**Kick-off: swivel-arm digital radiography stand, with mobile table and workstation**

Small hospitals want one X-ray room that serves lying and standing patients, in rooms 2700 mm high with no steelwork overhead. We plan 120 systems a year.

**Imaging**
- Beam straight down through the table, level for standing patients, and 25° past each.
- Level beam centred anywhere from 400 to 1350 mm above the floor.
- Source-to-image distances of 1000 and 1800 mm.
- Detector tilts 40° each way; tube turns 80° each way for trolley patients.
- Image plane within 100 mm of the table's surface.

**Use**
- Full height travel within 20 s, distance change within 15 s. Any movement made by hand takes under 50 N.
- Table for a 250 kg patient, at least 2000 x 600 mm, at most 800 mm high.
- People lean: 300 N anywhere on the detector or its handhold, and 300 N down on the workstation's front edge.
- Workstation within 800 mm square, used standing.
- 60 patients a day for ten years. Surfaces wiped daily with disinfectant. IEC 60601-1 applies.

**Must fit**
- Our X-ray tube: 21 kg, 476 mm long, 142 mm diameter with a 148 mm band round its middle, port with four M6 on a 92 mm circle. Collimator: 7 kg.
- Flat panel of 460 x 460 x 15 mm (ISO 4090).
- Concrete floor for M12 anchors, and a solid wall behind.
- 230 V single phase, 800 W for the stand. At most 900 kg delivered, table and workstation included.

**Cost:** 20,000 dollars to build, without tube, generator and panel.

**Shop:** we are a medium-sized equipment maker with machining, sheet metal, welding, finishing and electronics assembly. The usual suppliers are near: foundries, moulders, extruders, printers, joiners, and houses for drives and bearings.

**Design reasoning**

## What the room and the patient ask

One arm carries tube and detector, so both stay aligned and one panel serves table and wall. Three loads size it:

- The lifted mass: about 290 kg, of which the arm is 237 kg (estimates, to be weighed).
- The arm's overhang: its centre of gravity lies about 0.3 m ahead of the carriage.
- A patient's 300 N on the handhold, 1.3 m ahead of the column's centre.

The X-ray axis stands 536 mm ahead of the detector's bracket. Half the table takes 343 mm, so the table can still shift 193 mm toward the column.

## Choosing what to balance and what to drive

| Question | Option | At the limit | Result |
|---|---|---|---|
| Lift | No counterweight | 2.85 kN x 0.09 m/s = 256 W; at 55% gearbox and 70% motor efficiency 665 W, plus 150 W for lamp and detector = 815 W | over 800 W |
| | Full counterweight | 54 steel plates of 20 mm = 1080 mm, plus 1265 mm of travel, in a 1988 mm column | no room |
| | About half, 148 kg | 1.4 kN left to lift | chosen |
| Tube's shift along the arm | Brake only | 45 kg x 9.81 x 0.9 m = 397 N m to lift by hand | far over 50 N |
| | Weight running the opposite way | about 15 N m left (estimate) | chosen |
| Swivel | Geared motor | a third drive with its guarding | loses on cost |
| | By hand, electric lock | needs the balance above | chosen |

The mass limit of 900 kg leaves room for these weights.

## Lifting 290 kg quietly up a box column

The column is a 350 x 150 x 5 mm steel box, anchored to the floor and tied to the wall. The counterweight runs inside it.

A 0.37 kW motor turns two 120 mm drums through an 80:1 worm gearbox. It gives 2.6 N m x 80 x 0.55 / 0.06 m = 1.9 kN, against 1.4 kN of imbalance plus 0.3 kN of patient. Its 4 N m brake holds 4 x 80 / 0.06 = 5.3 kN. Either carriage rope holds 21 kN, seven times the lifted weight. An inertia catch holds the drums if the gearbox fails.

Profile rails would want machined seats along two metres of rolled box. Instead, twelve ball bearings pinch three hardened 20 mm bars, and half of them sit on eccentric sleeves that take up the box's tolerance. Measured from the rope line, arm and patient make about 1.7 kN m. Over rollers 399 mm apart on two sides that is 2.1 kN a roller, against 3.7 kN static for a 6202.

The carriage is four bolted plates. The overhang of 710 N m and a patient's 350 N m, over dowels 234 mm apart on two sides, put about 2.4 kN on each 10 mm dowel with its share of the weight, or 30 MPa on the 8 mm side plate. Separate jigs would scatter the dowel holes too far, so mating plates are reamed together and stay a set.

## Swivelling in 67 mm

Two bearings on a shaft would need length, and that would push the arm further out. One crossed roller ring, 90 x 210 x 25 mm, takes the moment and lets the cables through its bore. At about 1 kN m its equivalent load is 2 x 990 / 0.1475 + 2600 = 16 kN, against 76.8 kN static.

A spring-applied caliper grips a sector at 165 mm radius: 2.6 kN x 0.165 = 430 N m. A patient's 300 N at the detector's far edge, up to 1.23 m out when it is tilted, makes 370 N m. Rubber buffers end the swing at -30° and 120°.

## Moving the tube and aiming it

Only the tube slides, on a wide profile rail. A 20 x 20 ball screw at 260 rpm gives 87 mm/s. The motor's 2.2 N m makes about 620 N, enough for the 45 kg slide (441 N) even without its balance weight. The screw can be driven backwards, so the motor has a brake.

Tube and detector each turn on a hollow shaft, in two bearing cartridges of one design. A 32 N m brake holds the tube. A hand lever clamps the detector, which is cheaper and needs no power.

The detector hangs on a cranked bracket 140 mm square. Its face is a sandwich of 3 mm laminate, 10 mm foam and a 1 mm skin. The panel's tray runs out 575 mm, so the cassette lifts out clear of the face.

## Keeping the table thin over the panel

At the top of the lift the detector's face is at 643 mm and the table's rails at 668 mm. The panel then lies 89 mm under the surface. Low cross tube and end legs leave the middle free.

Deeper rails would raise the image distance, so the rails are solid S355 steel. A 250 kg patient who sits at mid-length on one edge bends one rail by 2453 N x (2204 mm)³ / (48 x 210,000 MPa x 152,000 mm⁴) = 17 mm, and the weight of rails and top adds nearly 2 mm. A hollow aluminium extrusion of the same outline would be cheaper and 45 kg lighter, but would sag 59 mm, onto the detector.

The feet reach past the table's edge. Their castor stems stand 343 + 28 = 371 mm from the middle, so that the wheels bear under the edge whichever way they trail. With stems at 271 mm, inside the legs, the wheels could bear 100 mm short of a patient on the edge.

## Materials and processes at 120 a year

The cost aim rules out moulds and casting patterns for most pieces.

| Pieces | Material | Process | What it asks of the shape |
|---|---|---|---|
| Column, beam, carriage, bracket, head | S235 | laser, brake, saw, weld | flat plates; bearing seats cut after welding |
| Table legs | S355 | laser | one 12 mm plate |
| Covers, boxes, desk frames | DC01 | laser, brake | one thickness, open corners |
| Tube arm, detector housing | 5052, 6061 | laser, brake, weld | light; threads in thick plates |
| Lift rails, drums | C45 | saw or turn, harden the rails | plain bars, one groove |
| Cartridges, coupling ring | 6061 | turn | round, bored from the ends |
| Table rails | S355 | saw and mill from flat bar | solid; one groove, one slope |
| Grips, panel shell, nests | PA12 | powder printing | free form, no tool |
| Table top; desk boards | birch plywood; MDF | router | flat |

Bought: tube, collimator, panel, grid, ion chamber, motors, brakes, roller ring, profile rails, ball screw, drawer slides, castors, computer and monitor.

## Cables past the moving joints

Supply and data cables hang behind the column, pass round the carriage and go through the ring. Two 5 mm leads reach the tube by an energy chain of 25 mm radius. The tube's and the detector's leads pass their hollow shafts. The tube's high-voltage cables, which the installer brings and the model leaves out, go in clips on the arm. Two emergency stops drop a contactor, which cuts both drives and closes every brake.

## Building it, and changing ropes

1. Weld and coat the column, fit its rails, and lower the counterweight onto its rests.
2. Build the beam on a bench, set it on the front rail and close the carriage round the column.
3. Fit the head, lift drive and ropes.
4. Add bracket, detector, tube arm, tube and collimator; then wire and balance.

For a rope change the lift goes to its top, a 16 mm bolt locks the carriage, and the stack is let down 6 mm below its lowest working place. A hatch reaches the rope ends.

## Check against the brief

| Target | Verdict |
|---|---|
| Beam angles | met: 30° past each |
| Level beam, 400 to 1350 mm | met: about 300 mm plus a stopping margin, to 1497 mm |
| 1000 and 1800 mm distance | met: 946 to 1846 mm |
| Tilt and tube turn | met: 45° and 90° |
| Image plane | met: 89 mm |
| Travel times | met by calculation: 14 s and 10 s |
| Hand effort | to be tested; 15 N m is 17 N at the tube. Rolling the table with its patient will probably miss: at 375 kg, 64 of them in the steel rails, 50 N allows 1.4% rolling resistance, and polyurethane wheels of 100 mm usually take 2% or more. Larger or easier-running wheels have to be chosen, then tested |
| Table size | met: 2282 x 686 mm, 701 mm high; 810 mm across the feet |
| 250 kg patient | lying: met, with 50 MPa in the rails and 8 mm sag. Sitting at mid-length on one edge: met by calculation, with about 170 MPa, 10 of them from the rail's own weight, against 470 MPa tensile strength (2.7 times; IEC 60601-1 asks 2.5 where load and material are known), and 19 mm sag; tipping is to be tested |
| 300 N lean | swivel met by the caliper's rating, 430 N m against 370 + 15 of imbalance, but its slip torque has to be measured, and a stronger caliper fitted if it falls short; detector tilt missed at the edges, where its 45 N m clamp (estimate) slips at about 155 N. Before release the lock must hold at least 300 N x 0.29 m = 87 N m, with under 50 N on its lever |
| Desk lean | buttress met: 300 N x 0.47 m makes at most 53 MPa in its two ribs alone, against 235 MPa yield; tipping met: 300 N x 0.15 m past the disc = 45 N m, against 70 kg x 9.81 x 0.31 m = 213 N m; the post's 3 mm wall behind it is to be tested |
| Workstation | met: 630 x 698 mm, with the desk at 1011 mm for standing |
| 2700 mm ceiling | met through the control: 2640 mm with the tube straight, but 2705 mm with the arm upright, lift and tube at their end stops and the tube turned about 65°. So the control lets the lift into its top 20 mm only at distances up to 1810 mm, and moves the tube no further out from there. That leaves at most 2705 - 20 = 2685 mm |
| Tube, collimator and panel fit | met: clamp bored 148 mm, ring drilled for four M6 on 92 mm, nests for 460 x 460 x 15 mm |
| Floor and wall | holes for four M12 anchors and six M8 wall bolts are drawn; the bolts' pull has to be worked out for the room's concrete and wall |
| 800 W | to be tested; about 550 W by calculation (1.7 kN x 0.09 m/s / 0.385 + 150 W) for lift, lamp and detector. With SID motor and brakes the 24 V side takes 13.3 A, which makes 397 + 319 = 716 W before losses in supply and inverter; if these pass 800 W, the control must keep the two drives from running together |
| 900 kg | met by estimate: 810 kg, of which the stand is 425, its balance weights 190, the table 125 and the workstation 70 |
| Life, wiping, IEC 60601-1 | to be tested |
| Cost | not shown until parts and labour are added up; hand swivel, hand clamp and sheet metal serve it |

Weak spots that I accept or must still close:

- A patient who sits at mid-length on one edge leaves 668 - 643 - 19 = 6 mm over the detector. Over its pivot box, whose top is at 646 mm, only 668 - 646 - 19 = 3 mm are left once the table is shifted more than 80 mm toward the column. Both are to be checked under load; if they close, the lift has to stop lower, for which the image plane leaves 11 mm.
- A patient on the extreme edge sits right over the castors' contact when the wheels trail inward; tipping needs a test. When they trail outward they stand about 106 mm past the edge, where people can trip. That stays open: it needs guards over the wheels or castors with less trail.
- With the arm level, the handhold would meet the floor before the lift's buffer, so the control stops the lift above the floor.
- Tall patients sit for skull views.
- Reamed carriage plates are not interchangeable spares.

Open points, which the model below doesn't show yet, and which hold up its release:

- table's castors: larger or easier-running wheels, with guards over them or less trail, have to be chosen and tried.
- detector's tilt lock: for 87 N m at the same hand force its 56 mm lever would have to grow to 56 x 87 / 45 = 108 mm, but it has only about 65 mm to the detector's neck and 102 mm to the bracket. A lining with more grip, a second clamp or a toothed lock has to be worked out and tried.

design.py (build123d, millimetres) builds the pieces and their assembly, and ends with product, the parts list, where each made piece names the folder of its shop programs. Its other words: bodies: what moves as one, the first standing still; joins: how the copies of a body hold; joints: a tree, each at 0 in the pose drawn; stops: copies that meet at the end of a range; couples: gears, screws, belts and cables; followers: pushed along until they touch; cables: drawn only; order: each copy with the way it comes from, and how far; show: about six seconds of the product at work; stands: false if it is held, hung or bolted down; mounted: what a wall, door or bench holds; pushed: stays until it is moved on; carries: the load of its use; yearly: how many are made in a year; spec: the ratings, loads, sizes and flows of such a product; drives: what moves each axis; tools: tool points with their payload; unit: two parts of one bought reducer or screw; tolerances: datums, sizes and fits that matter, by piece. Part 1 of 8:

FILE: design.py
"""Swivel-arm digital radiography stand, with its mobile table and its workstation."""
import math
from functools import cache

from build123d import *


# The wall lies toward +x. On the swivel arm, u runs along the beam toward the detector and w across it, from the beam's middle.

# Standard threads and screws
PITCH = {3: 0.5, 4: 0.7, 5: 0.8, 6: 1, 8: 1.25, 10: 1.5, 12: 1.75, 16: 2}
CLEAR = {3: 3.4, 4: 4.5, 5: 5.5, 6: 6.6, 8: 9, 10: 11, 12: 13.5}
CAP_HEAD = {3: 5.5, 4: 7, 5: 8.5, 6: 10, 8: 13, 16: 24}
CAP_KEY = {3: 2.5, 4: 3, 5: 4, 6: 5, 8: 6, 16: 14}
BUTTON_HEAD = {3: 5.7, 4: 7.6, 5: 9.5, 6: 10.5, 8: 14}
SMALL_KEY = {3: 2, 4: 2.5, 5: 3, 6: 4, 8: 5}
SUNK_HEAD = 2.24  # ISO 10642, times the thread
BEARINGS = {"6000": (10, 26, 8), "6002": (15, 32, 9), "6202": (15, 35, 11), "6007": (35, 62, 14)}
CIRCLIPS = {10: (9.6, 1, 1.1), 15: (14.3, 1, 1.1), 25: (23.9, 1.2, 1.3), 35: (33, 1.5, 1.6)}  # DIN 471: groove, thickness, groove width
KEY_W, KEY_H, KEY_SEAT, KEY_TOP = 8, 7, 4, 15.8  # DIN 6885 on a 25 mm shaft
PLUNGERS = {8: (16, 4.5, 1.5), 16: (24, 10, 3.5)}  # ball plungers: length, ball, stroke
DIMPLES = {8: (3.8, 0.3), 16: (8.5, 0.8)}  # a 90 degree seat's mouth, and the gap before the plunger
BOX_SECTION = (40, 20, 2)
COVER_T = 1.5
WELD_GAP = 0.2

# Column and foot
COLUMN_D, COLUMN_W, COLUMN_R, COLUMN_TOP = 150, 350, 30, 1998
COLUMN_WALL = 5
BASE_T, BASE_REAR, BASE_FAR, BASE_TONGUE = 10, 190, 341, 146
FOOT_W, FOOT_L, FOOT_TIP, FOOT_ROOT, FOOT_T = 120, 197, 38, 100, 5
FOOT_WINDOW = (140, 74, 70)  # along the slope: middle, length, width
GUSSET_T, GUSSET_ROOT = 8, 104
SIDE_GUSSET, REAR_GUSSET = (175, 37), (115, 54)  # length, height at the tip
ANCHORS = [(-14, -305), (-14, 290), (170, -90), (170, 90)]  # M12 floor anchors
ENTRY_BOX, ENTRY_AT, ENTRY_POSTS = (190, 100), (38, 66), [(-82, 0), (82, 0)]  # on the column's back
INLETS, FUSES = {"Mains inlet": (-54, -22), "Control inlet": (18, -22), "Data inlet": (56, -22)}, [(-58, 22), (-24, 22)]  # across and up from the box's middle
SWITCH_INLET, ENTRY_EARTH = (18, 22), (-20, -28)
FOOT_HOLE, FOOT_HOLE_AT, INLET_Z = (104, 76, 15), (56, 62), 36  # a hand passes the leads through it to the duct, under the counterweight's reach
ROPE_HOLE, ROPE_HOLE_Z, ROPE_HATCH = (210, 120, 15), 675, (244, 154)  # over the rope studs when the counterweight stands on its rests
ROPE_HATCH_SCREWS = [(s * (ROPE_HATCH[0] / 2 - 8), t * (ROPE_HATCH[1] / 2 - 8)) for s in (-1, 1) for t in (-1, 1)]
INLET_D, INLET_THREAD, FUSE_D, FUSE_L = 20, 8, 16, 42
DUCT_X, DUCT_Z = 25, (70, 1940)
RAIL_W, RAIL_H, RAIL_Z, RAIL_L, RAIL_PITCH, RAIL_HOLES = 19.8, 20, 150, 1830, 91, 20
RAIL_SCREWS = [RAIL_L / 2 + (k - (RAIL_HOLES - 1) / 2) * RAIL_PITCH for k in range(RAIL_HOLES)]
FIXTURE_HOLES = (RAIL_SCREWS[6], RAIL_SCREWS[-1])  # in the back, in line with two of the front rail's: the column is screwed down through them for milling
RAIL_SEATS = [Pos(-COLUMN_D / 2, 0) * Rot(0, 0, 180), Pos(0, -COLUMN_W / 2) * Rot(0, 0, -90), Pos(0, COLUMN_W / 2) * Rot(0, 0, 90)]
SWITCH_PLATE = (-194, -100, 1640, 1832, 4)  # y from, to; z from, to; thickness
SWITCH_PLATE_SCREWS = [(-120, 1660), (-120, 1812)]
SLOW_SWITCH, SLOW_SWITCH_AT, SLOW_SWITCH_PITCH = (14, 12, 60), (-186, 1765), 40

# Head
HEAD_T, HEAD_FRONT, HEAD_REAR, HEAD_W, HEAD_R, HEAD_TOP = 10, -82, 184, 396, 30, 2228
HEAD_Z = COLUMN_TOP + HEAD_T
HEAD_SKIRT = 2000
HEAD_SCREW_Y, HEAD_SIDE_SCREWS = 100, (20, 150)
CLEAT, CLEAT_PITCH, CLEAT_SCREW_Z = (80, 30, 10), 40, 1986
TIE_W, TIE_H, TIE_T, TIE_R, WALL_X = 260, 81, 4, 12, 485
TIE_Z = COLUMN_TOP - TIE_H
WALL_PLATE = (280, 1850, 1998, 8)  # width; z from, to; thickness
WALL_BOLT_Y, WALL_BOLT_Z = (-75, 0, 75), (1872, 1965)  # M8
WALL_SPACER = (200, 40, 25)  # keeps the head's cover and its vents off the wall
TIE_CHEEK, TIE_EYES, TIE_EYE_Z = (90, 61), (125, 305, 355), 36
RIB_X, RIB_T, RIB_W, RIB_SCREW_Y = (240, 422), 10, 372, 60
DECK_X, DECK_Z, DECK_T, DECK_SKIRT = (197, 497), 2060, 3, 32
REAR_COVER_X, REAR_COVER_W, REAR_COVER_Z = (193, 502), 392, (2002, 2221)
REAR_COVER_SCREWS = [(287, 2042), (415, 2042)]
HEAD_CABLE_HOLE, SWITCH_CABLE_HOLE, EARTH_CABLE_HOLE, TRAIL_X, TRAIL_Y = (DUCT_X, 152), (150, -165), (82, 150), 158, (35, 0)
GROMMET_HOLES = (12, 22)
EARTH_STUDS, LUG_REACH = ((160, 172), (139, 1955), (260, 176), (-1000, 22)), 18  # on the head plate, the column's back, the deck and the beam's back
CLINCH_HOLE = 6.4  # for an M5 self-clinching nut

# Lift drive and counterweight
LIFT_UP, LIFT_DOWN = 190, 1075
DRUM_X, DRUM_RISE, DRUM_PITCH_D, DRUM_W, ROPE_D = 60, 72, 120, 80, 6  # a rope with its ends holds 21 kN, seven times the arm with its carriage
DRUM_Z = HEAD_Z + DRUM_RISE
LIFT_SHAFT_D, GEARBOX_HUB, WORM_RISE, LIFT_RATIO = 25, 112, 63, 80
GEARBOX_FEET = [(x, y) for x in (-55, 55) for y in (-47, 47)]
MOTOR_FLANGE, MOTOR_D, MOTOR_L = 95, 138, 170  # IEC 71 B14
ROPE_Y = GEARBOX_HUB / 2 + DRUM_W / 2
ROPE_SLOT, TIE_SLOT, ROPE_PITCH, ROPE_TURNS = (14, 44), (14, 28), 7, {"carriage": 5.75, "counterweight": 2.75}  # two turns of each always stay on the drum
ROPE_GROOVE, ROPE_STOP, STOP_POCKET, STOP_R = (3.5, 2.5, 60), (11.94, 22), (12, 34), 51  # floor, depth, angle; the swaged stop, its pocket, and its distance from the axis
HITCH_Y, STACK_ROPE_Y = [[s * ROPE_Y + lead for s in (-1, 1)] for lead in (8, -8)]  # under the groove where each rope is shortest
GUARD_GAP, GUARD_T, GUARD_FOOT = 2, 3, 24
CATCH_D, CATCH_W, CATCH_FEET = 104, 40, 62
CATCH_Y = -ROPE_Y - (DRUM_W + CATCH_W) / 2
STACK_PLATE, STACK_COUNT, STACK_TOP, STACK_ROD_Y, GUIDE_T, GUIDE_PLAY = (125, 280, 20), 26, 825, 50, 10, 1.5
STACK_BOTTOM = STACK_TOP - (STACK_COUNT + 1) * STACK_PLATE[2] - 2 * GUIDE_T
REST, REST_Y, REST_TOP = (50, 10), 100, STACK_BOTTOM - LIFT_UP - 6  # the counterweight stands here until it is roped, and for a rope change
LOCK_D, LOCK_Y, LOCK_Z = 16, -45, 1650  # meanwhile a bolt through the carriage's rear locks it to the column, at the top of the lift
BUFFER_D, BUFFER_H, BUFFER_PLATE = 30, 30, (50, 140, 10)
SENSOR_D, SENSOR_L, SENSOR_GAP, SENSOR_LEAD = 12, 45, 2, 3  # a switch trips SENSOR_LEAD from the end of the range
LIFT_SENSOR_Y, SWITCH_TAB, SWITCH_TAB_X = 55, (24, 45, 6), 117
SUPPLY, SUPPLY_AT, SUPPLY_HOLES = (215, 115, 30), (325, -132), [(x, y) for x in (-75, 75) for y in (-25, 25)]
INVERTER, INVERTER_AT, INVERTER_HOLES = (128, 68, 118), (425, 140), [(x, y) for x in (-55, 55) for y in (-26, 26)]
CONTACTOR, CONTACTOR_AT, CONTACTOR_HOLES = (58, 45, 62), (305, 150), [(-22, -16), (22, 16)]
TERMINALS, TERMINALS_AT, TERMINALS_HOLES = (42, 80, 22), (222, 140), [(0, -32), (0, 32)]

# Carriage
HUB_Z, HUB_U, HUB_W, ARM_X = 1381, 30, 60, -20  # the swivel axis passes through the arm's centre of gravity; x on the arm is measured from ARM_X
CARRIAGE_GAP, CARRIAGE_T, CARRIAGE_SIDE_T, CARRIAGE_REAR_T, CARRIAGE_Z = 23, 20, 8, 12, (1415, 1685)
CARRIAGE_FRONT = -COLUMN_D / 2 - CARRIAGE_GAP - CARRIAGE_T
CARRIAGE_HALF = COLUMN_W / 2 + CARRIAGE_GAP
CARRIAGE_REAR, CARRIAGE_WINDOW, CARRIAGE_EYES = 97, (1510, 300, 110), (-65, 60)
CARRIAGE_SCREWS = [sum(CARRIAGE_Z) / 2 + 47 * k for k in range(-2, 3)]
CARRIAGE_DOWELS, FRONT_DOWEL, REAR_DOWEL, DOWEL_L = (CARRIAGE_Z[0] + 18, CARRIAGE_Z[1] - 18), 10, 6, 20  # the dowels carry the arm's weight and moment; the screws clamp bare faces
FRONT_JOINT_X, REAR_JOINT_X = CARRIAGE_FRONT + CARRIAGE_T / 2, CARRIAGE_REAR - CARRIAGE_REAR_T / 2
BUFFER_X, BUFFER_Z = REAR_JOINT_X + 2, (CARRIAGE_Z[0] - LIFT_DOWN - BUFFER_H, CARRIAGE_Z[1] + LIFT_UP + BUFFER_H)
HITCH, HITCH_Z, HITCH_JUNCTION = (44, 40, 20), 1590, (10, 1600)
LOAD_CELL, HITCH_SPRING, HITCH_STUD, STACK_STUD, SWAGE_L = (30, 12), (32, 35), 95, 32, 68
HITCH_LIFT = 4  # the nuts squeeze the spring from 40 to 39, and the rope's pull lifts the stud's hexagon this far
ROLLER_Z, ROLLER_OFFSET = (HUB_Z, 1780), (RAIL_W + BEARINGS["6202"][1]) / 2
BAR_W, BAR_CLEAR, BAR_EAR, BAR_BODY, BAR_SCREWS = 32, 2, 8, (1440, 1685), (1470, 1580, 1660)
BAR_DOWELS = (1455, 1640)  # they carry the rollers' loads into the carriage's plates
HUB_TIE_D, HUB_TIE_Y, HUB_TIE_Z = 5.5, 80, (0, 36)  # a cable tie keeps the hub's two cables off the front rollers
WASHER_T, ECCENTRIC, SLEEVE_BORE, SLEEVE_FLANGE = 1, 0.75, 8.2, (2, 5)
RING_BORE, RING_OD, RING_B, RING_PITCH, RING_INNER_PCD, RING_OUTER_PCD, RING_HOLES, RING_SINK = 90, 210, 25, 147.5, 112, 187, 12, 8.6
SPACER_T, SPACER_D, SPACER_BORE, SPACER_SUNK, REGISTER = 8, 134, 82, 1.5, 3
SECTOR_R, SECTOR_T, POST_L, POST_R, POST_ANGLES = (112, 185), 8, 22, 130, (-10, 30, 65, 115)
SWIVEL_BUFFER_R, SECTOR_LUG_L, SECTOR_LUG_T = 200, 80, 10  # the lug's length runs from its buffer inward
CALIPER_W, CALIPER_ANGLE, CALIPER_R, CALIPER_H, CALIPER_SEAT_T = 90, 14, (150, 228, 282), 40, 20
CALIPER_SCREWS = [(r, s) for r in (241, 271) for s in (-30, 30)]
INDEX_R, INDEX_D, INDEX_GAP, INDEX_ANGLES = 141, 7, 1, (0, 90)  # the arm clicks in upright and level

# Beam
SWIVEL_SHOWN, SWIVEL_RANGE = 80.5, (-30, 120)  # degrees from upright
BEAM_FRONT, BEAM_REAR, BEAM_H, BEAM_U, BEAM_R = -320, -165, 250, (-1022, 232), 30
BEAM_T, BEAM_TOP_T = 5, 6
BEAM_MID, BEAM_INNER = (BEAM_FRONT + BEAM_REAR) / 2, BEAM_REAR - BEAM_FRONT - 2 * BEAM_T
BEAM_FLOOR, BEAM_CEILING = BEAM_T - BEAM_H / 2, BEAM_H / 2 - BEAM_TOP_T
HUB_RING_T, HUB_RING_BORE, HUB_RING_D = CARRIAGE_FRONT - SPACER_T - RING_B - ARM_X - BEAM_REAR, 160, 220
STRUT_W, STRUT_T, STRUT_FOOT = 120, 20, BEAM_FLOOR + 5
LUG, LUG_T, LID_T = 12, 8, 2
BEAM_START = BEAM_U[0] + LID_T
LID_SCREWS = [(BEAM_MID + s * (BEAM_INNER - LUG) / 2, w) for s in (-1, 1) for w in (BEAM_FLOOR + LUG / 2, BEAM_CEILING - LUG / 2)]
GLAND_X, GLAND_U, GLAND_D = -208, (-259, 162), 50  # M50 x 1.5
EDGE_STRIP, TIE_HOLES = (10, 1.5), [(-195, -981 + 50 * k) for k in range(12)]
TRACK_W, TRACK_H, TRACK_ROWS, TRACK_PITCH, TRACK_STATIONS, TRACK_SINK = 42, 15, 24, 60, 19, 5.3  # wide profile rail, size 27
STOP_BLOCK, STOP_LIP, STOP_FOOT, STOP_SINK, STOP_SCREW = (22, 60, 22), 5, 14, 5.5, 12
TRACK_U = (BEAM_START + STOP_BLOCK[0], BEAM_U[1] - STOP_BLOCK[0])
TRACK_SCREWS = [(sum(TRACK_U) / 2 + (k - (TRACK_STATIONS - 1) / 2) * TRACK_PITCH, s * TRACK_ROWS / 2) for k in range(TRACK_STATIONS) for s in (-1, 1)]
STOP_U = (TRACK_U[0] - STOP_BLOCK[0] / 2, TRACK_U[1] + STOP_BLOCK[0] / 2)
RUNNER, RUNNER_HOLES, RUNNER_U = (72.8, 62, 27), [(u, w) for u in (-16, 16) for w in (-23, 23)], 80
MOTOR_BOX, MOTOR_BOX_AT, BOX_POST_L = (206, 161), (-919, -44.5), 55
MOTOR_BOX_POSTS = [(-1006, -46), (-832, -46)]
HAND_HOLE, HAND_HOLES, HAND_COVER = (94, 70), [(u, -64) for u in (-620, GLAND_U[0], GLAND_U[1] + 4)], (116, 92)
HAND_SCREWS = [(s * (HAND_COVER[0] / 2 - 6), t * (HAND_COVER[1] / 2 - 6)) for s in (-1, 1) for t in (-1, 1)]
TRUNKING_U, TRUNKING_W, TRUNKING_DEPTH = (-880, 140), (-12, 116), 13.5
CHAIN_X, CHAIN_H, CHAIN_R, TROUGH_U, TROUGH_W, TROUGH_DEPTH = -192, 14, 25, (-375, 170), (-114.5, -99), 36.5
CHAIN_LEAD_D = CHAIN_R / 5  # the thickest lead that the chain may bend
INCLINOMETER, INCLINOMETER_AT, INCLINOMETER_HOLES = (40, 30, 15), (-925, -85), [(-14, 0), (14, 0)]

# SID drive
SID_TRAVEL, SID_OUT, TABLE_SID = 900, 10, 1000  # from a SID of 1846 to 946, and the overtravel outward
SCREW_X, SCREW_W, SCREW_D, SCREW_LEAD, SCREW_U = -273, -82, 20, 20, (-968, 150)
SCREW_JOURNAL, SCREW_END, SCREW_END_D = 30, 20, 12
SCREW_FLOAT = 2  # the far bearing floats this far off its block's lip
SCREW_SHOULDERS = (SCREW_U[0], SCREW_U[1] + SCREW_FLOAT)
NUT_D, NUT_L, NUT_FLANGE, NUT_PCD = 39, 37, (62, 46, 10), 50
BLOCK_W, BLOCK_T, BLOCK_LIP, BLOCK_BORE, BLOCK_TOP, BLOCK_SCREW, CAP_T, CAP_SCREW = 52, 42, 24, 27, 26, 17, 3, 18
BLOCK_U = (SCREW_U[0] + BLOCK_LIP - BLOCK_T / 2, SCREW_U[1] - BLOCK_LIP + BLOCK_T / 2)
DOG_U, DOG_W, DOG_T, DOG_R, DOG_DROP, DOG_RISER, DOG_END = -845, 70, 5, 6.5, -142, -344, -405
DOG_PAD, DOG_PAD_AT, DOG_DOWEL = (34, 76, 10), 58, (8, 18)
DOG_SCREWS = [(DOG_PAD_AT + s, u) for s in (-8.5, 8.5) for u in (-13, 13)]  # along the arm's slope, and across it; set with thread lock
DOG_DOWELS = [(DOG_PAD_AT, u) for u in (-27, 27)]  # they carry the slide's weight and the drive's push
YOKE_U, YOKE_T, SLOT_W, SLOT_X, BLADE_TOP, FORK_FLOOR, FORK_PLAY = -856, 15, 11, -271.5, SCREW_W - SCREW_D / 2 - 2, -112.5, 0.35
DOG_PIN, YOKE_LUG_X, YOKE_LUG_L, YOKE_LUG_T = (31, -103), SLOT_X + DOG_T / 2 + 0.5, 40, 6  # from the yoke; a screw in its lug passes through the blade, and keeps it in
SLOT_TAIL = 17  # the slot runs on for the tube arm's cable
PULLEY_TEETH, BELT_PITCH, BELT_TEETH, BELT_W, PULLEY_HUB, PULLEY_FACE = 20, 5, 75, 9, 8, 11
SID_MOTOR_X = SCREW_X + (BELT_TEETH - PULLEY_TEETH) * BELT_PITCH / 2
SID_MOTOR_D, SID_MOTOR_U, SID_MOTOR_PCD, BRACKET_T = 45, -992, 35, 3
BRACKET_SCREWS = [(u, SCREW_W + s * 31) for u in (-974, -956) for s in (-1, 1)]
WIRE_D, WIRE_X, SHEAVE_D, SHEAVE_RIM, SHEAVE_T, SHEAVE_GROOVE = 2.5, 32, 56, 60, 10, 3  # a wire on each side of the screw; either holds 3.8 kN, eight times the weight
AXLE_Z, AXLE_SHANK, AXLE_COLLAR = 10, 12, 2
SHEAVE_U = (SCREW_U[0] + BLOCK_LIP - AXLE_Z, SCREW_U[1] - BLOCK_LIP + AXLE_Z)
WEIGHT_X, WEIGHT_U, WEIGHT_PLATE, WEIGHT_COUNT, HANGER_T = -248, 57, (125, 314, 20), 5, 12
WEIGHT_BOLTS = [(x, u) for x in (-14, 14) for u in (-135, 135)]
WEIGHT_BARS, WEIGHT_BAR_T, WEIGHT_BAR_SCREWS = {"Front weight bar": (-38, 30), "Rear weight bar": (42.5, 39)}, 25, (-110, 40)  # middle and width
WEIGHT_BAR_U = (-WEIGHT_PLATE[1] / 2, 80)
GUIDE_RAIL, GUIDE_U, GUIDE_SCREWS = (20, 17.5), (-975, 185), [-935 + 120 * k for k in range(10)]  # profile rail, size 20, tapped from below
GUIDE_BLOCK, GUIDE_BLOCK_U, GUIDE_HOLES = (44, 77.5, 30), 45, [(x, u) for x in (-16, 16) for u in (-18, 18)]
WEIGHT_TOP = BEAM_CEILING - GUIDE_BLOCK[2]
WEIGHT_BOTTOM = WEIGHT_TOP - HANGER_T - (WEIGHT_COUNT + 1) * WEIGHT_PLATE[2]
ANCHOR, ANCHOR_U, ANCHOR_PITCH, WIRE_STUD, WIRE_TAKE_UP, WIRE_STOP = (10, 16), -15, 44, (26, 20), 7, (6, 14)
NEAR_SENSOR, FAR_SENSOR, RISER_HOLE = (WEIGHT_U - SID_TRAVEL - WEIGHT_PLATE[1] / 2, -26), (-292, 165), (-223, 168)
BOARD, BOARD_AT, BOARD_POST_L = (104, 70, 1.6), (-924, -3), 8
BOARD_HOLES = [(x, y) for x in (-48, 48) for y in (-31, 31)]
BOARD_SOCKETS = {"supply": (41, -17.5), "tube": (42, 2.4), "detector": (42, 19.9), "far switch": (28, 29), "caliper": (16, 29), "near switch": (-45, -12), "stop": (27, -28), "SID motor": (3, -27.5), "inclinometer": (-36, -27)}
CABLE_WINDOWS = [(-846, -3, 52, 66), (-325, 98, 34, 12)]  # u, w, length, height
JUNCTION = (36, 24, 16)

# Tube arm, in its own frame on the tube's pivot
ARM_U, ARM_ROOT, ARM_TIP, ARM_T = -822, (-330, 128, 117), (-698, 63, 51), 3  # x, half length, half height
SID_IN = TRACK_U[1] - ARM_U - RUNNER_U - RUNNER[0] / 2  # to the far stop block
ARM_NOTCH = (16, 64)
ARM_HATCH, ARM_HATCH_AT = (112, 122), 93
ARM_HATCH_SCREWS = [(s * (ARM_HATCH[0] / 2 - 6), t * (ARM_HATCH[1] / 2 - 6)) for s in (-1, 1) for t in (-1, 1)]
CLIP_AT, CLIP_W, CLIP_T = [(97, 60), (148, 60)], 28, 2  # along the arm's slope, and across it
ARM_EYES = [(92, -10), (92, 14)]
CLIP_LINE = [(6, 1), (-8, 1), (-19, 21), (-41, 21), (-51, 7)]
SLIDE_T, FRAME_T, FRAME_WINDOW, ARM_SCREW = 10, 10, (170, 160), (103, 92)
SLIDE_X = BEAM_FRONT - RUNNER[2] - SLIDE_T
BULKHEAD_X, BULKHEAD_T = -556, 12
BRAKE_D, BRAKE_L, BRAKE_PCD, BRAKE_FLANGE, BRAKE_DISC, BRAKE_PLATE, BRAKE_HUB = 148, 63.9, 132, 9, 10, 8, (42, 25)

# Pivot cartridge, shared by tube and detector
PIVOT_D, PIVOT_L, PIVOT_PCD, PIVOT_RECESS, PIVOT_BORE = 86, 92, 74, 4, 12
PIVOT_SEAT = BEARINGS["6007"][0]
PIN_D, PIN_L, PIN_SUNK, PIN_Z, FAN_R = 10, 20, 11, -6, 27.5
CLAMP_SLIT, CLAMP_WEB, CLAMP_THREAD, LEVER_AT, LEVER_STUD, LEVER_L = 6, 8, 19, 39, 70, 56
THRUST_BEARING, DETENT_Z = (8, 21, 4), PIVOT_L / 2
TUBE_TURN, DETECTOR_TILT = 90, 45

# Tube, collimator and control panel, from the focus
HEAD_PIVOT = (32, 14)  # the head turns about its centre of gravity, this far from the focus toward the collimator and toward the anode
AXIS_X, AXIS_W = -884, -HEAD_PIVOT[1]  # the X-ray axis
TUBE_D, TUBE_L, TUBE_WAIST, PORT, PORT_U, PORT_PCD = 142, 476, 148, (104, 100), 82, 92
HORN_D, HORN_U, HORN_W, HORN_X, HORN_BLEND = 82, -62, 143, (-56, 100, 128), 5
CLAMP_W, CLAMP_T, CLAMP_D, CLAMP_SPLIT, CLAMP_SCREW, CLAMP_EAR = 60, 15, 162, 0.5, 88, 10
SADDLE_X, SADDLE_FOOT = (-118, 104), 52
CRADLE_U, CRADLE_W, CRADLE_T, TUBE_SHAFT_D, CRADLE_PCD, PILOT = (-27, 60), 160, 10, 50, 36, (20, 4)
CRADLE_X = AXIS_X + SADDLE_X[1]
SADDLE_SCREWS, CRADLE_EYES = (28, 43), [(-19, -45), (-19, 45)]
COUPLING_D, COUPLING_H, SPIGOT_D, GROOVE_U = 116, 22, 74, 13
KEEPER_ANGLES, CLICK_U, COLLIMATOR_TURN = (60, 120, 240, 300), 5.5, 180
RACE_R, RACE_W, RACE_DEPTH, RACE_RUN, RACE_BALL = 47, 6, 2.3, 5, 5.5  # a ball between a short slot and a long arc ends a full turn
COLLIMATOR_X, COLLIMATOR_W, COLLIMATOR_U = (-137, 103), 176, (105, 243)
KNOB_D, KNOB_H, KNOB_U, KNOB_W = 42, 17, 172, 48
PANEL_U, PANEL_HALF, PANEL_H, PANEL_WALL, PANEL_BACK_T, PANEL_BEVEL = (-65, 99), (104, 139), 49, 5, 5, (28, 12)
PANEL_STOP, STOP_HOLE, STOP_WALL, STOP_DEPTH = (108, 22), 16.2, 3, 28
PANEL_BUTTONS = [(u, s * w) for u, w in ((43, 106), (-4, 98)) for s in (-1, 1)]
PANEL_SCREWS, PANEL_REAR_SCREWS, DIAL_U, DIAL_D = [(82, -30), (82, 30)], [(-50, -90), (-50, 90)], 34, 62
HANDLE_U, HANDLE_PITCH, HANDLE_GAP, HANDLE_BAR, PLUG_D = 24, 117, 30, (16, 26), 20  # the gap takes a gloved hand's fingers

# Cranked bracket
CRANK_FRONT, CRANK_DEPTH, CHEEK_T, BAND_T, CRANK_R = -348, 140, 4, 3, 30
LEG_U, LEG_BOTTOM, CRANK_TOP = (935, 1075), AXIS_W - 103, (354, 494)  # at the top of the lift the detector's face stops a finger's width under the table's rails
RISER_U, RISER_KNEE, RISER_SHOULDER = (40, 190), (272, 212), (300, 356)
FLANGE_U, FLANGE_REAR, FLANGE_T = (8, 230), -180, 10
FLANGE_SCREWS = [(x, u) for x in (-304, -276, -222, -196) for u in (22, 212)]
BAND_SEAM, HATCH, HATCH_W = AXIS_W + 24, (136, 250), AXIS_W + 152
HATCH_SCREWS, HATCH_HOLES = [(x, w) for x in (-50, 50) for w in (-117, 117)], [(-34, -71), (-34, 89)]
TRIM, TRIM_PITCH, TRIM_STACKS = (88, 216, 20), 150, {"Trim": (0, 4), "Upper trim": (217, 3)}  # height over the hatch, and plates; the arm is trimmed midway between grid in and grid out
PIVOT_U = sum(LEG_U) / 2
PIVOT_BOX, PIVOT_BOX_T, CLAMP_PLATE_T = 100, 3, 20
BACKING_H, BACKING_T = 130, 12
REAR_BOX, REAR_BOX_W, REAR_POST_L = (136, 215), AXIS_W + 28, 75
REAR_BOX_POSTS = [(PIVOT_U - 52, AXIS_W + 120), (PIVOT_U + 52, AXIS_W - 64)]
INTERFACE, INTERFACE_AT, INTERFACE_HOLES, INTERFACE_SOCKETS = (56, 62, 30), (PIVOT_U - 12, AXIS_W + 94), [(0, -16), (0, 24)], (-19.5, -6.5, 6.5, 19.5)

# Detector, in its own frame: x from the X-ray axis, y across, z from the pivot toward the tube
FACE, FACE_R, FACE_T, FACE_LINE, CHIN = 570, 25, 3, (4, 0.2), (140, 60, 11)
CORE_T, SKIN_T = 10, 1  # bonded under the face, they make it a sandwich that a patient can lean on
PAN_X, PAN_HALF, PAN_Z, PAN_T, PAN_LIP = (-280, 284), 268, (-42, 44), 3, 13
NECK_X, NECK_HALF, NECK_Z = 385, (238, 47), (-40, 42)
ROOT_T, RIM_T, NECK_T = 12, 5, 4
NECK_SCREWS = [(x, s * y) for x, y in ((298, 184), (370, 50)) for s in (-1, 1)]
DETECTOR_SHAFT_D, HUB_D, HUB_BORE, HUB_FLOOR, HUB_SCREWS = 42, 56, 16, 10, (312, 360)
HUB_SEAT = DETECTOR_SHAFT_D + 0.04
GRAB_D, GRAB_WALL, GRAB_X, GRAB_END, GRAB_R, GRAB_Z, GRAB_SCREWS = 25, 2, -382, -174, 55, -29, (-255, -195)
GRIP_D, GRIP_L, GRIP_Y, GRIP_BUTTON = 37, 78, 130, 17
GRIP_FLATS = 30  # the tray passes over them
GRAB_SLEEVE, GRIP_BOSS = 8, 7.5
RUNWAY, RUNWAY_Z, RUNWAY_GROOVE, LEAD_IN = (PAN_X[1] - ROOT_T - PAN_X[0], 20, 69), -36, 8, (12, 1.5)
TRAY_T, TRAY_Z, GRID_Z, CHAMBER_Z, CHAMBER_T = 2, -10, 27, 17, 6
BALL_SLIDE, BALL_SLIDE_Z, BALL_SLIDE_STEP, BALL_SLIDE_T, BALL_ROW = (550, 26.3, 12.7), 1, 7, 1, (3.2, 7.6)  # each of its three rails is a step narrower
OUTER_RAIL_SCREWS, INNER_RAIL_SCREWS = (-240, 0, 240), (-180, -30, 180)
SLIDE_TAB, SLIDE_TAB_X = (4, 3), 270  # the rails' end stops
GROOVE_HALF = PAN_HALF - PAN_T - RUNWAY[1] + RUNWAY_GROOVE
TRAY_HALF, TRAY_END, TRAY_FLANGE = GROOVE_HALF - BALL_SLIDE[2], 252, 18
CHAMBER_PLAY = 0.4
RUNWAY_GROOVES = [(BALL_SLIDE_Z - 13.5, 27, RUNWAY_GROOVE), (CHAMBER_Z, CHAMBER_T + CHAMBER_PLAY, RUNWAY_GROOVE + CHAMBER_PLAY), (GRID_Z - 0.25, TRAY_T + 0.5, RUNWAY_GROOVE)]  # for the slide, the ion chamber and the grid
CASSETTE, CASSETTE_T, ACTIVE = 460, 15, 430  # ISO 4090 cassette
NEST, NEST_H, NEST_LEDGE, NEST_PLAY, NEST_SCREW, NEST_PEG = (198, 236), 18, 6, 0.5, 219, (205, 5)
CASSETTE_Z = TRAY_Z + TRAY_T + NEST_LEDGE
LATCH_X, LATCH_D, LATCH_REACH, LATCH_TAB, LATCH_SEAT, LATCH_SPRING = 242, 20, 20, 2.5, 13, (5.3, 8, 2.5)
GRID_HANDLE, BOW = (240, 56), (100, 10, 62)
MOUTH_T, GRAB_WIRE_X = 2, -225
MOUTH_SCREW_Y, MOUTH_SCREW_Z = 259, (-19, 20)
TRAY_OUT, GRID_PLAY, LEDGE = BALL_SLIDE[0] + 25, 1, (480, 440)  # with the slides' overtravel, the whole cassette lies clear of the face and of the grid's handle
MAGNET, STRIKE, CATCH_AT = (40, 6, 3), (12, 40), -170
DOCK_Y, DOCK_Z, DOCK_H, DOCK_FOOT, DOCK_SCREWS = (30, 110), CASSETTE_Z + 1, 12, 8, (38, 102)
PAN_HATCH, PAN_HATCH_X, PAN_OPENING, PAN_STOP = (132, 272), 172, (100, 240), (-230, -60)
PAN_HATCH_SCREWS = [(s * (PAN_HATCH[0] / 2 - 8), t * (PAN_HATCH[1] / 2 - 8)) for s in (-1, 1) for t in (-1, 1)]

# Table, from its centre
TABLE_AT, TABLE_W, TABLE_L = (-663, -137), 686, 2282
SIDE_RAIL, SIDE_RAIL_Z, RAIL_CHAMFER, RAIL_PORTS = (64, 33), 668, (22, 15), [(42, 7), (42, 25)]
END_BAR, END_BEVEL, END_CAP_W, END_CAP_T, END_SCREWS, END_SCREW_Z = 30, 5, 68, 3, (-236, 0, 236), -5
TOP_T, TOP_GROOVE, TOP_Z = 12, 12, 686
LEG_T, LEG_Z = 12, 152
LEG_Y = TABLE_L / 2 - END_CAP_T - END_BAR
BOSS, BOSS_H, BOSS_X = 25, 36, (-371, 371)  # the wheels bear under the table's edge even when they trail inward
CROSS_D, CROSS_WALL, CROSS_AT = 50, 3, (-20, 186)
WHEEL_D, WHEEL_W, CASTOR_TRAIL, CASTOR_HEADING = 100, 40, 28, -120

# Workstation, from the middle of its disc
STATION_AT, STATION_TURN = (-1470, 1757), -45
DISC_D, DISC_T, DISC_TOP_D, DISC_TOP_T = 620, 8, 530, 4
POST, POST_Y, POST_TOP, POST_WALL, POST_CORNER, POST_CAP_H = (150, 100), 122, 1119, 3, 8, 20
WEDGE = (104, 120, 32, 82, 2)  # width, length, tip, root, thickness
BOARD_T, BOARD_R, BOARD_FRONT = 20, 20, -350
DESK_W, DESK_Z, DESK_FRAME = 630, 991, (380, 334, 28)
SHELF_W, SHELF_Z, SHELF_FRAME = 400, 712, (246, 368, 24)
DESK_RIB_L, DESK_SCREW_X = 325, 106
SWITCH_PANEL, SWITCH_PANEL_X, SWITCH_HOLES = (130, 137, 2), 95, [(x, z) for x in (-24, 8) for z in (-18, -38, -74)]
SWITCH_FLANGE, SWITCH_SCREWS = 36, [(-40, 22), (40, 22)]
SWITCH_SOCKETS, POST_CABLE_X, POST_CABLE_HOLES = [(-13, -48), (19, -48)], 30, (SHELF_Z + 70, DESK_Z + 38)
HAND_SWITCH_AT, POST_STRIP, POST_HOLES = (181, -19), 26, (5, (400, 540))
SCREEN, SCREEN_LEAN, SCREEN_BEZEL, SCREEN_AT, STAND_W = (520, 304, 12), 24, 17, (-240, 75), 224
COMPUTER, COMPUTER_Y, INTERFACE_BOX, INTERFACE_BOX_AT = (335, 380, 100), -142, (260, 250, 52), (-24, -82)
KEYBOARD, KEYBOARD_AT, MOUSE_AT = (446, 102, 10), (-34, -297), (255, -200)

LOW, HIGH = (Align.CENTER, Align.CENTER, Align.MIN), (Align.CENTER, Align.CENTER, Align.MAX)
WAYS = {"+X": (1, 0, 0), "-X": (-1, 0, 0), "+Y": (0, 1, 0), "-Y": (0, -1, 0), "+Z": (0, 0, 1), "-Z": (0, 0, -1)}


# ---------------------------------------------------------------- features

def facing(way, x=0, y=0, z=0):
    """The plane through a point whose normal points that way."""
    return Plane((x, y, z), x_dir=(0, 1, 0) if "X" in way else (1, 0, 0), z_dir=WAYS[way])


def at(way, x=0, y=0, z=0):
    return facing(way, x, y, z).location


def polar(r, angle):
    return r * math.cos(math.radians(angle)), r * math.sin(math.radians(angle))


def bolt_circle(pcd, count, start=0, centre=(0, 0)):
    return [(centre[0] + x, centre[1] + y) for x, y in (polar(pcd / 2, start + 360 * k / count) for k in range(count))]


def turned(angle, x, y):
    return tuple(Vector(x, y).rotate(Axis.Z, angle))[:2]


def both_sides(*half):
    """Corners on one side of the x axis, and their mirror images."""
    return [*half, *[(c[0], -c[1], *c[2:]) for c in half[::-1]]]


def outline(*corners):
    """A polygon; a third number rounds that corner."""
    with BuildSketch() as shape:
        Polygon(*[c[:2] for c in corners], align=None)
        for c in corners:
            if len(c) > 2:
                fillet(shape.vertices().sort_by_distance((c[0], c[1], 0))[0], c[2])
    return shape.sketch


def span(x0, x1, y0, y1, r=0):
    return outline(*[(x, y, r) if r else (x, y) for x, y in ((x0, y0), (x1, y0), (x1, y1), (x0, y1))])


def half_section(*corners):
    """Half of a round piece, as (radius, z); a third number chamfers that corner."""
    with BuildSketch() as shape:
        Polygon(*[c[:2] for c in corners], align=None)
        for c in corners:
            if len(c) > 2:
                chamfer(shape.vertices().sort_by_distance((c[0], c[1], 0))[0], c[2])
    return Plane.XZ * shape.sketch


def inset(corners, by):
    """The line that runs this far to the right of the given one."""
    points = [Vector(*c[:2]) for c in corners]
    rights = [(b - a).normalized().cross(Vector(0, 0, 1)) for a, b in zip(points, points[1:])]
    shifts = [rights[0], *[(p + q) / (1 + p.dot(q)) for p, q in zip(rights, rights[1:])], rights[-1]]
    return [tuple(p + shift * by)[:2] for p, shift in zip(points, shifts)]


def strip(corners, t, r):
    """The edge of a sheet that is bent along this centre line with the inside radius r."""
    with BuildSketch() as shape:
        with BuildLine():
            FilletPolyline(*corners, radius=r + t / 2)
        trace(line_width=t)
    return shape.sketch


def bend(start, end, inward, t, angle=90):
    """The round of a bend of radius t. start to end lies on the sheet's inner face, with the sheet to its left, seen from inward."""
    along, up = Vector(end) - Vector(start), Vector(inward).normalized()
    with BuildPart() as round_:
        with BuildSketch(Plane(start, x_dir=along, z_dir=along.cross(up))):
            Rectangle(along.length, t, align=(Align.MIN, Align.MAX))
        revolve(axis=Axis(Vector(start) + up * t, -along), revolution_arc=angle)
    return round_.part


def hexagon(across_flats):
    with BuildSketch() as shape:
        RegularPolygon(across_flats / 2, 6, major_radius=False)
    return shape.sketch


def circles(d, spots, mode=Mode.SUBTRACT):
    with Locations(*spots):
        Circle(d / 2, mode=mode)


def arc_slot(r, middle, half, width):
    with BuildSketch() as shape:
        with BuildLine(mode=Mode.PRIVATE) as arc:
            CenterArc((0, 0), r, middle - half, 2 * half)
        SlotArc(arc.line.edge(), width)
    return shape.sketch


def window(x, y, length, width, r):
    with Locations((x, y)):
        RectangleRounded(length, width, r, mode=Mode.SUBTRACT)


def drill(d, way, spots, depth):
    with Locations(*[at(way, *p) for p in spots]):
        Cylinder(d / 2, depth, align=HIGH, mode=Mode.SUBTRACT)


def sink(size, way, spots, depth):
    """Clearance holes, countersunk for ISO 10642."""
    head, hole = SUNK_HEAD * size / 2, CLEAR[size] / 2
    drill(CLEAR[size], way, spots, depth)
    with Locations(*[at(way, *p) for p in spots]):
        Cone(hole, head, head - hole, align=HIGH, mode=Mode.SUBTRACT)


def counterbore(size, way, spots, depth, head):
    drill(CLEAR[size], way, spots, depth)
    drill(CAP_HEAD[size] + 1, way, spots, head)


def blind(d, way, spots, depth):
    """Holes that end in the drill's point."""
    drill(d, way, spots, depth)
    with Locations(*[at(way, *p) * Pos(0, 0, -depth) for p in spots]):
        Cone(0, d / 2, 0.3 * d, align=HIGH, mode=Mode.SUBTRACT)


def tap(size, way, spots, depth):
    """Blind threads, drilled three pitches deeper."""
    blind(round(size - PITCH[size], 1), way, spots, depth + 3 * PITCH[size])
    drill(size, way, spots, depth)


def dimple(size, seat):
    """Where a ball plunger of this size clicks in."""
    mouth = DIMPLES[size][0] / 2
    with Locations(seat):
        Cone(0, mouth, mouth, align=HIGH, mode=Mode.SUBTRACT)


def box_section(length):
    width, height, wall = BOX_SECTION
    with BuildPart() as section:
        with BuildSketch():
            RectangleRounded(width, height, 2 * wall)
            RectangleRounded(width - 2 * wall, height - 2 * wall, wall, mode=Mode.SUBTRACT)
        extrude(amount=length)
    return section.part


def on(z, spots):
    return [(x, y, z) for x, y in spots]


def tray(length, width, height, t, open_end=False):
    """A folded box on z = 0, open at the top, and at -x if asked."""
    x, y = length / 2 - 2 * t, width / 2 - 2 * t
    x0 = -length / 2 if open_end else -x
    with BuildPart() as box:
        extrude(span(x0, x, -y, y), t)
        for start, end in (((x0, -y), (x, -y)), ((x, y), (x0, y)), ((x, -y), (x, y))) + (() if open_end else (((x0, y), (x0, -y)),)):
            add(bend((*start, t), (*end, t), (0, 0, 1), t))
        reach = x + 2 * t
        left = [(x0, height)] if open_end else [(-reach, height), (-reach, 4 * t)]
        for side in (-width / 2 + t, width / 2):
            extrude(facing("-Y", y=side) * outline((x0, 2 * t), (x, 2 * t), (reach, 4 * t), (reach, height), *left), t)
        reach = y + t - WELD_GAP
        for end in [length / 2 - t] + ([] if open_end else [-length / 2]):
            extrude(facing("+X", end) * outline((-y, 2 * t), (y, 2 * t), (reach, 3 * t), (reach, height), (-reach, height), (-reach, 3 * t)), t)
    return box.part


def wedge(width, length, tip, root, t, opening=None):
    """A folded buttress on z = 0: it slopes from the height root at x = 0 down to tip."""
    slope = math.atan2(root - tip, length)
    top = Plane((0, 0, root), x_dir=(math.cos(slope), 0, -math.sin(slope)), z_dir=(math.sin(slope), 0, math.cos(slope)))
    first, last = 2 * t * math.tan(slope), length / math.cos(slope) - 2 * t * math.tan(math.pi / 4 - slope / 2)
    y, knee = width / 2 - 2 * t, top.from_local_coords((last, 0, -2 * t))
    inner = lambda s, across: top.from_local_coords((s, across, -t))
    with BuildPart() as buttress:
        with BuildSketch(top):
            add(span(first, last, -y, y))
            if opening:
                window(opening[0], 0, opening[1], opening[2], 2)
        extrude(amount=-t)
        add(bend(inner(last, -y), inner(first, -y), -top.z_dir, t))
        add(bend(inner(first, y), inner(last, y), -top.z_dir, t))
        add(bend(inner(last, y), inner(last, -y), -top.z_dir, t, 90 - math.degrees(slope)))
        toe = length - t - WELD_GAP
        for side in (-width / 2 + t, width / 2):
            extrude(facing("-Y", y=side) * outline((0, 0), (toe, 0), (toe, knee.Z - t), (knee.X, knee.Z), (0, root - 2 * t / math.cos(slope))), t)
        extrude(facing("+X", length - t) * outline((-width / 2, 0), (width / 2, 0), (width / 2, knee.Z - 2 * t), (y, knee.Z), (-y, knee.Z), (-width / 2, knee.Z - 2 * t)), t)
    return buttress.part


def keyseat(r, z, length):
    with BuildSketch(facing("+X", r, 0, z), mode=Mode.PRIVATE) as seat:
        SlotOverall(length, KEY_W, rotation=90)
    extrude(seat.sketch, -KEY_SEAT, mode=Mode.SUBTRACT)


def clip_groove(d, z, way=1):
    """The groove of a DIN 471 ring, from z on."""
    groove, _, width = CIRCLIPS[d]
    revolve(half_section((groove / 2, z), (d, z), (d, z + way * width), (groove / 2, z + way * width)), Axis.Z, mode=Mode.SUBTRACT)


# ---------------------------------------------------------------- column and head

def make_base_plate():
    front, side, half = -COLUMN_D / 2, FOOT_W - COLUMN_D / 2, COLUMN_W / 2
    with BuildPart() as plate:
        with BuildSketch():
            add(outline((front, -half - FOOT_L, 6), (side, -half - FOOT_L, 6), (side, -half), (COLUMN_D / 2, -half, COLUMN_R - 2), (COLUMN_D / 2, -BASE_TONGUE), (BASE_REAR, -BASE_TONGUE, 6),
                        (BASE_REAR, BASE_TONGUE, 6), (COLUMN_D / 2, BASE_TONGUE), (COLUMN_D / 2, half, COLUMN_R - 2), (side, half), (side, BASE_FAR, 6), (front, BASE_FAR, 6)))
            circles(14, ANCHORS)
        extrude(amount=BASE_T)
    return plate.part

def make_column():
    with BuildPart() as column:
        with BuildSketch(Plane.XY.offset(BASE_T)):
            RectangleRounded(COLUMN_D, COLUMN_W, COLUMN_R)
            RectangleRounded(COLUMN_D - 2 * COLUMN_WALL, COLUMN_W - 2 * COLUMN_WALL, COLUMN_R - COLUMN_WALL, mode=Mode.SUBTRACT)
        extrude(amount=COLUMN_TOP - BASE_T)
        for way, seat in zip(("-X", "-Y", "+Y"), RAIL_SEATS):
            drill(5, way, [(seat.position.X, seat.position.Y, RAIL_Z + z) for z in RAIL_SCREWS], COLUMN_WALL)
        for way, side in (("-Y", -1), ("+Y", 1)):
            sink(5, way, [(s * CLEAT_PITCH / 2, side * COLUMN_W / 2, CLEAT_SCREW_Z) for s in (-1, 1)], COLUMN_WALL)
        drill(4, "+X", [(COLUMN_D / 2, y, z) for y, z in SWITCH_PLATE_SCREWS], COLUMN_WALL)
        drill(5, "+X", [(COLUMN_D / 2, *EARTH_STUDS[1])], COLUMN_WALL)
        drill(4, "+X", [(COLUMN_D / 2, ENTRY_AT[0] + y, ENTRY_AT[1] + z) for y, z in ENTRY_POSTS], COLUMN_WALL)
        drill(4, "+X", [(COLUMN_D / 2, y, ROPE_HOLE_Z + z) for y, z in ROPE_HATCH_SCREWS], COLUMN_WALL)
        drill(CLEAR[4], "+X", [(COLUMN_D / 2, 0, RAIL_Z + z) for z in FIXTURE_HOLES], COLUMN_WALL)
        drill(LOCK_D + 1, "+X", [(COLUMN_D / 2, LOCK_Y, LOCK_Z + LIFT_UP)], COLUMN_WALL)
        for spot, size in ((FOOT_HOLE_AT, FOOT_HOLE), ((0, ROPE_HOLE_Z), ROPE_HOLE)):
            with BuildSketch(facing("+X", COLUMN_D / 2, *spot)):
                RectangleRounded(*size)
            extrude(amount=-COLUMN_WALL, mode=Mode.SUBTRACT)
    return column.part


def make_column_duct():
    """Keeps the leads from the counterweight."""
    return box_section(DUCT_Z[1] - DUCT_Z[0])


def make_entry_box():
    """Inlets and fuses are nutted into it and wired on the bench; only fused leads go on into the column. Built lying on its face."""
    holes = ((INLET_D + 0.3, INLETS.values()), (FUSE_D + 0.3, FUSES), (GROMMET_HOLES[0], [SWITCH_INLET]), (CLINCH_HOLE, [ENTRY_EARTH]), (CLEAR[4], ENTRY_POSTS))
    with BuildPart() as box:
        add(tray(*ENTRY_BOX, BOX_POST_L + COVER_T, COVER_T))
        for d, spots in holes:
            drill(d, "-Z", [(y, -z, 0) for y, z in spots], COVER_T)
    return box.part


def make_rope_hatch():
    with BuildPart() as hatch:
        with BuildSketch():
            RectangleRounded(*ROPE_HATCH, 8)
            circles(CLEAR[4], ROPE_HATCH_SCREWS)
        extrude(amount=COVER_T)
    return hatch.part


def make_stack_rest():
    half, height = REST[0] / 2, REST_TOP - BASE_T
    with BuildPart() as rest:
        with BuildSketch():
            add(outline((-half, 0), (half, 0), (half, height, 3), (-half, height, 3)))
            circles(REST[1], [(half - 15, INLET_Z - BASE_T)])  # the leads are tied here
        extrude(amount=REST[1])
    return rest.part


def make_foot():
    return wedge(FOOT_W, FOOT_L, FOOT_TIP, FOOT_ROOT, FOOT_T, FOOT_WINDOW)


def gusset(length, tip):
    with BuildPart() as plate:
        extrude(outline((0, 0), (length, 0), (length, tip, 8), (0, GUSSET_ROOT)), GUSSET_T)
    return plate.part


def make_side_gusset():
    return gusset(*SIDE_GUSSET)


def make_rear_gusset():
    return gusset(*REAR_GUSSET)


def make_buffer_shelf():
    with BuildPart() as shelf:
        with BuildSketch():
            add(outline((0, -BUFFER_PLATE[1] / 2), (BUFFER_PLATE[0], -BUFFER_PLATE[1] / 2, 10), (BUFFER_PLATE[0], BUFFER_PLATE[1] / 2, 10), (0, BUFFER_PLATE[1] / 2)))
            circles(8, [(BUFFER_X - COLUMN_D / 2, 0)])
            circles(LOCK_D, [(BUFFER_PLATE[0] / 2, LOCK_Y)])  # the lock bolt is kept here
        extrude(amount=BUFFER_PLATE[2])
    return shelf.part


def make_switch_tab():
    """Holds a limit switch so that the carriage passes its face and can't strike it."""
    width, height, t = SWITCH_TAB
    with BuildPart() as tab:
        with BuildSketch():
            add(outline((-width / 2, 0), (width / 2, 0), (width / 2, height, 6), (-width / 2, height, 6)))
            circles(SENSOR_D, [(0, BUFFER_H + SENSOR_LEAD)])
        extrude(amount=t)
    return tab.part


def make_lift_rail():
    with BuildPart() as rail:
        Box(RAIL_H, RAIL_W, RAIL_L, align=(Align.MIN, Align.CENTER, Align.MIN))
        sink(5, "+X", [(RAIL_H, 0, z) for z in RAIL_SCREWS], RAIL_H)
    return rail.part


def make_switch_plate():
    with BuildPart() as plate:
        with BuildSketch():
            add(span(*SWITCH_PLATE[:4], 4))
            circles(CLEAR[4], SWITCH_PLATE_SCREWS)
            circles(CLEAR[4], [(SLOW_SWITCH_AT[0], SLOW_SWITCH_AT[1] + s * SLOW_SWITCH_PITCH / 2) for s in (-1, 1)])
        extrude(amount=SWITCH_PLATE[4])
    return plate.part


def head_plan(inset):
    half, r = HEAD_W / 2 - inset, HEAD_R - inset
    return outline((HEAD_FRONT + inset, -half, r), (HEAD_REAR, -half), (HEAD_REAR, half), (HEAD_FRONT + inset, half, r))


def make_head_plate():
    with BuildPart() as plate:
        with BuildSketch():
            add(head_plan(COVER_T))
            circles(8, [(DRUM_X + x, y) for x, y in GEARBOX_FEET])
            circles(8, [(DRUM_X + s * CATCH_FEET, CATCH_Y) for s in (-1, 1)])
            circles(6, [(DRUM_X + s * GUARD_SCREW, k * ROPE_Y) for s in (-1, 1) for k in (-1, 1)])
            circles(5, EARTH_STUDS[:1])
            for strand in (-1, 1):
                for side in (-1, 1):
                    window(DRUM_X + strand * DRUM_PITCH_D / 2, side * ROPE_Y, *ROPE_SLOT, 6)
            window(*HEAD_CABLE_HOLE, 60, 14, 6)
            for hole in (SWITCH_CABLE_HOLE, EARTH_CABLE_HOLE):
                window(*hole, 14, 26, 6)
            window(TRAIL_X, 0, 26, 110, 10)
        extrude(amount=HEAD_T)
        tap(4, "-X", [(HEAD_FRONT + COVER_T, s * HEAD_SCREW_Y, HEAD_T / 2) for s in (-1, 1)], 10)
        tap(4, "+Y", [(x, HEAD_W / 2 - COVER_T, HEAD_T / 2) for x in HEAD_SIDE_SCREWS], 10)
    return plate.part


def make_cleat():
    with BuildPart() as cleat:
        with BuildSketch():
            add(outline((-CLEAT[0] / 2, 0), (-CLEAT[0] / 2, -CLEAT[1], 5), (CLEAT[0] / 2, -CLEAT[1], 5), (CLEAT[0] / 2, 0)))
            circles(5, [(s * CLEAT_PITCH / 2, CLEAT_SCREW_Z - COLUMN_TOP) for s in (-1, 1)])
        extrude(amount=CLEAT[2])
    return cleat.part


def make_wall_tie():
    y = (TIE_W - TIE_T) / 2
    with BuildPart() as tie:
        extrude(facing("+X", COLUMN_D / 2) * strip([(-y, TIE_H), (-y, TIE_T / 2), (y, TIE_T / 2), (y, TIE_H)], TIE_T, TIE_R), WALL_X - COLUMN_D / 2, dir=(1, 0, 0))
        with BuildSketch():
            for side in (-1, 1):
                with Locations((DRUM_X + DRUM_PITCH_D / 2, side * ROPE_Y)):
                    RectangleRounded(*TIE_SLOT, 6)
            circles(GROMMET_HOLES[1], [(TRAIL_X, y) for y in TRAIL_Y], Mode.ADD)
        extrude(amount=TIE_T, mode=Mode.SUBTRACT)
        drill(6.5, "-Y", [(x, -TIE_W / 2, TIE_EYE_Z) for x in TIE_EYES], TIE_T)  # for cable ties
    return tie.part


def make_tie_cheek():
    with BuildPart() as cheek_:
        with BuildSketch():
            add(span(COLUMN_D / 2, COLUMN_D / 2 + TIE_CHEEK[0], TIE_H - TIE_CHEEK[1], TIE_H))
            circles(6.5, [(TIE_EYES[0], TIE_EYE_Z)])
        extrude(amount=TIE_T)
    return cheek_.part


def make_wall_plate():
    with BuildPart() as plate:
        with BuildSketch():
            add(span(-WALL_PLATE[0] / 2, WALL_PLATE[0] / 2, *WALL_PLATE[1:3], 12))
            circles(CLEAR[8], [(y, z) for y in WALL_BOLT_Y for z in WALL_BOLT_Z])
        extrude(amount=WALL_PLATE[3])
    return plate.part


def make_wall_spacer():
    with BuildPart() as bar:
        Box(*WALL_SPACER, align=LOW)
        drill(CLEAR[8], "+Z", [(y, 0, WALL_SPACER[2]) for y in WALL_BOLT_Y], WALL_SPACER[2])
    return bar.part
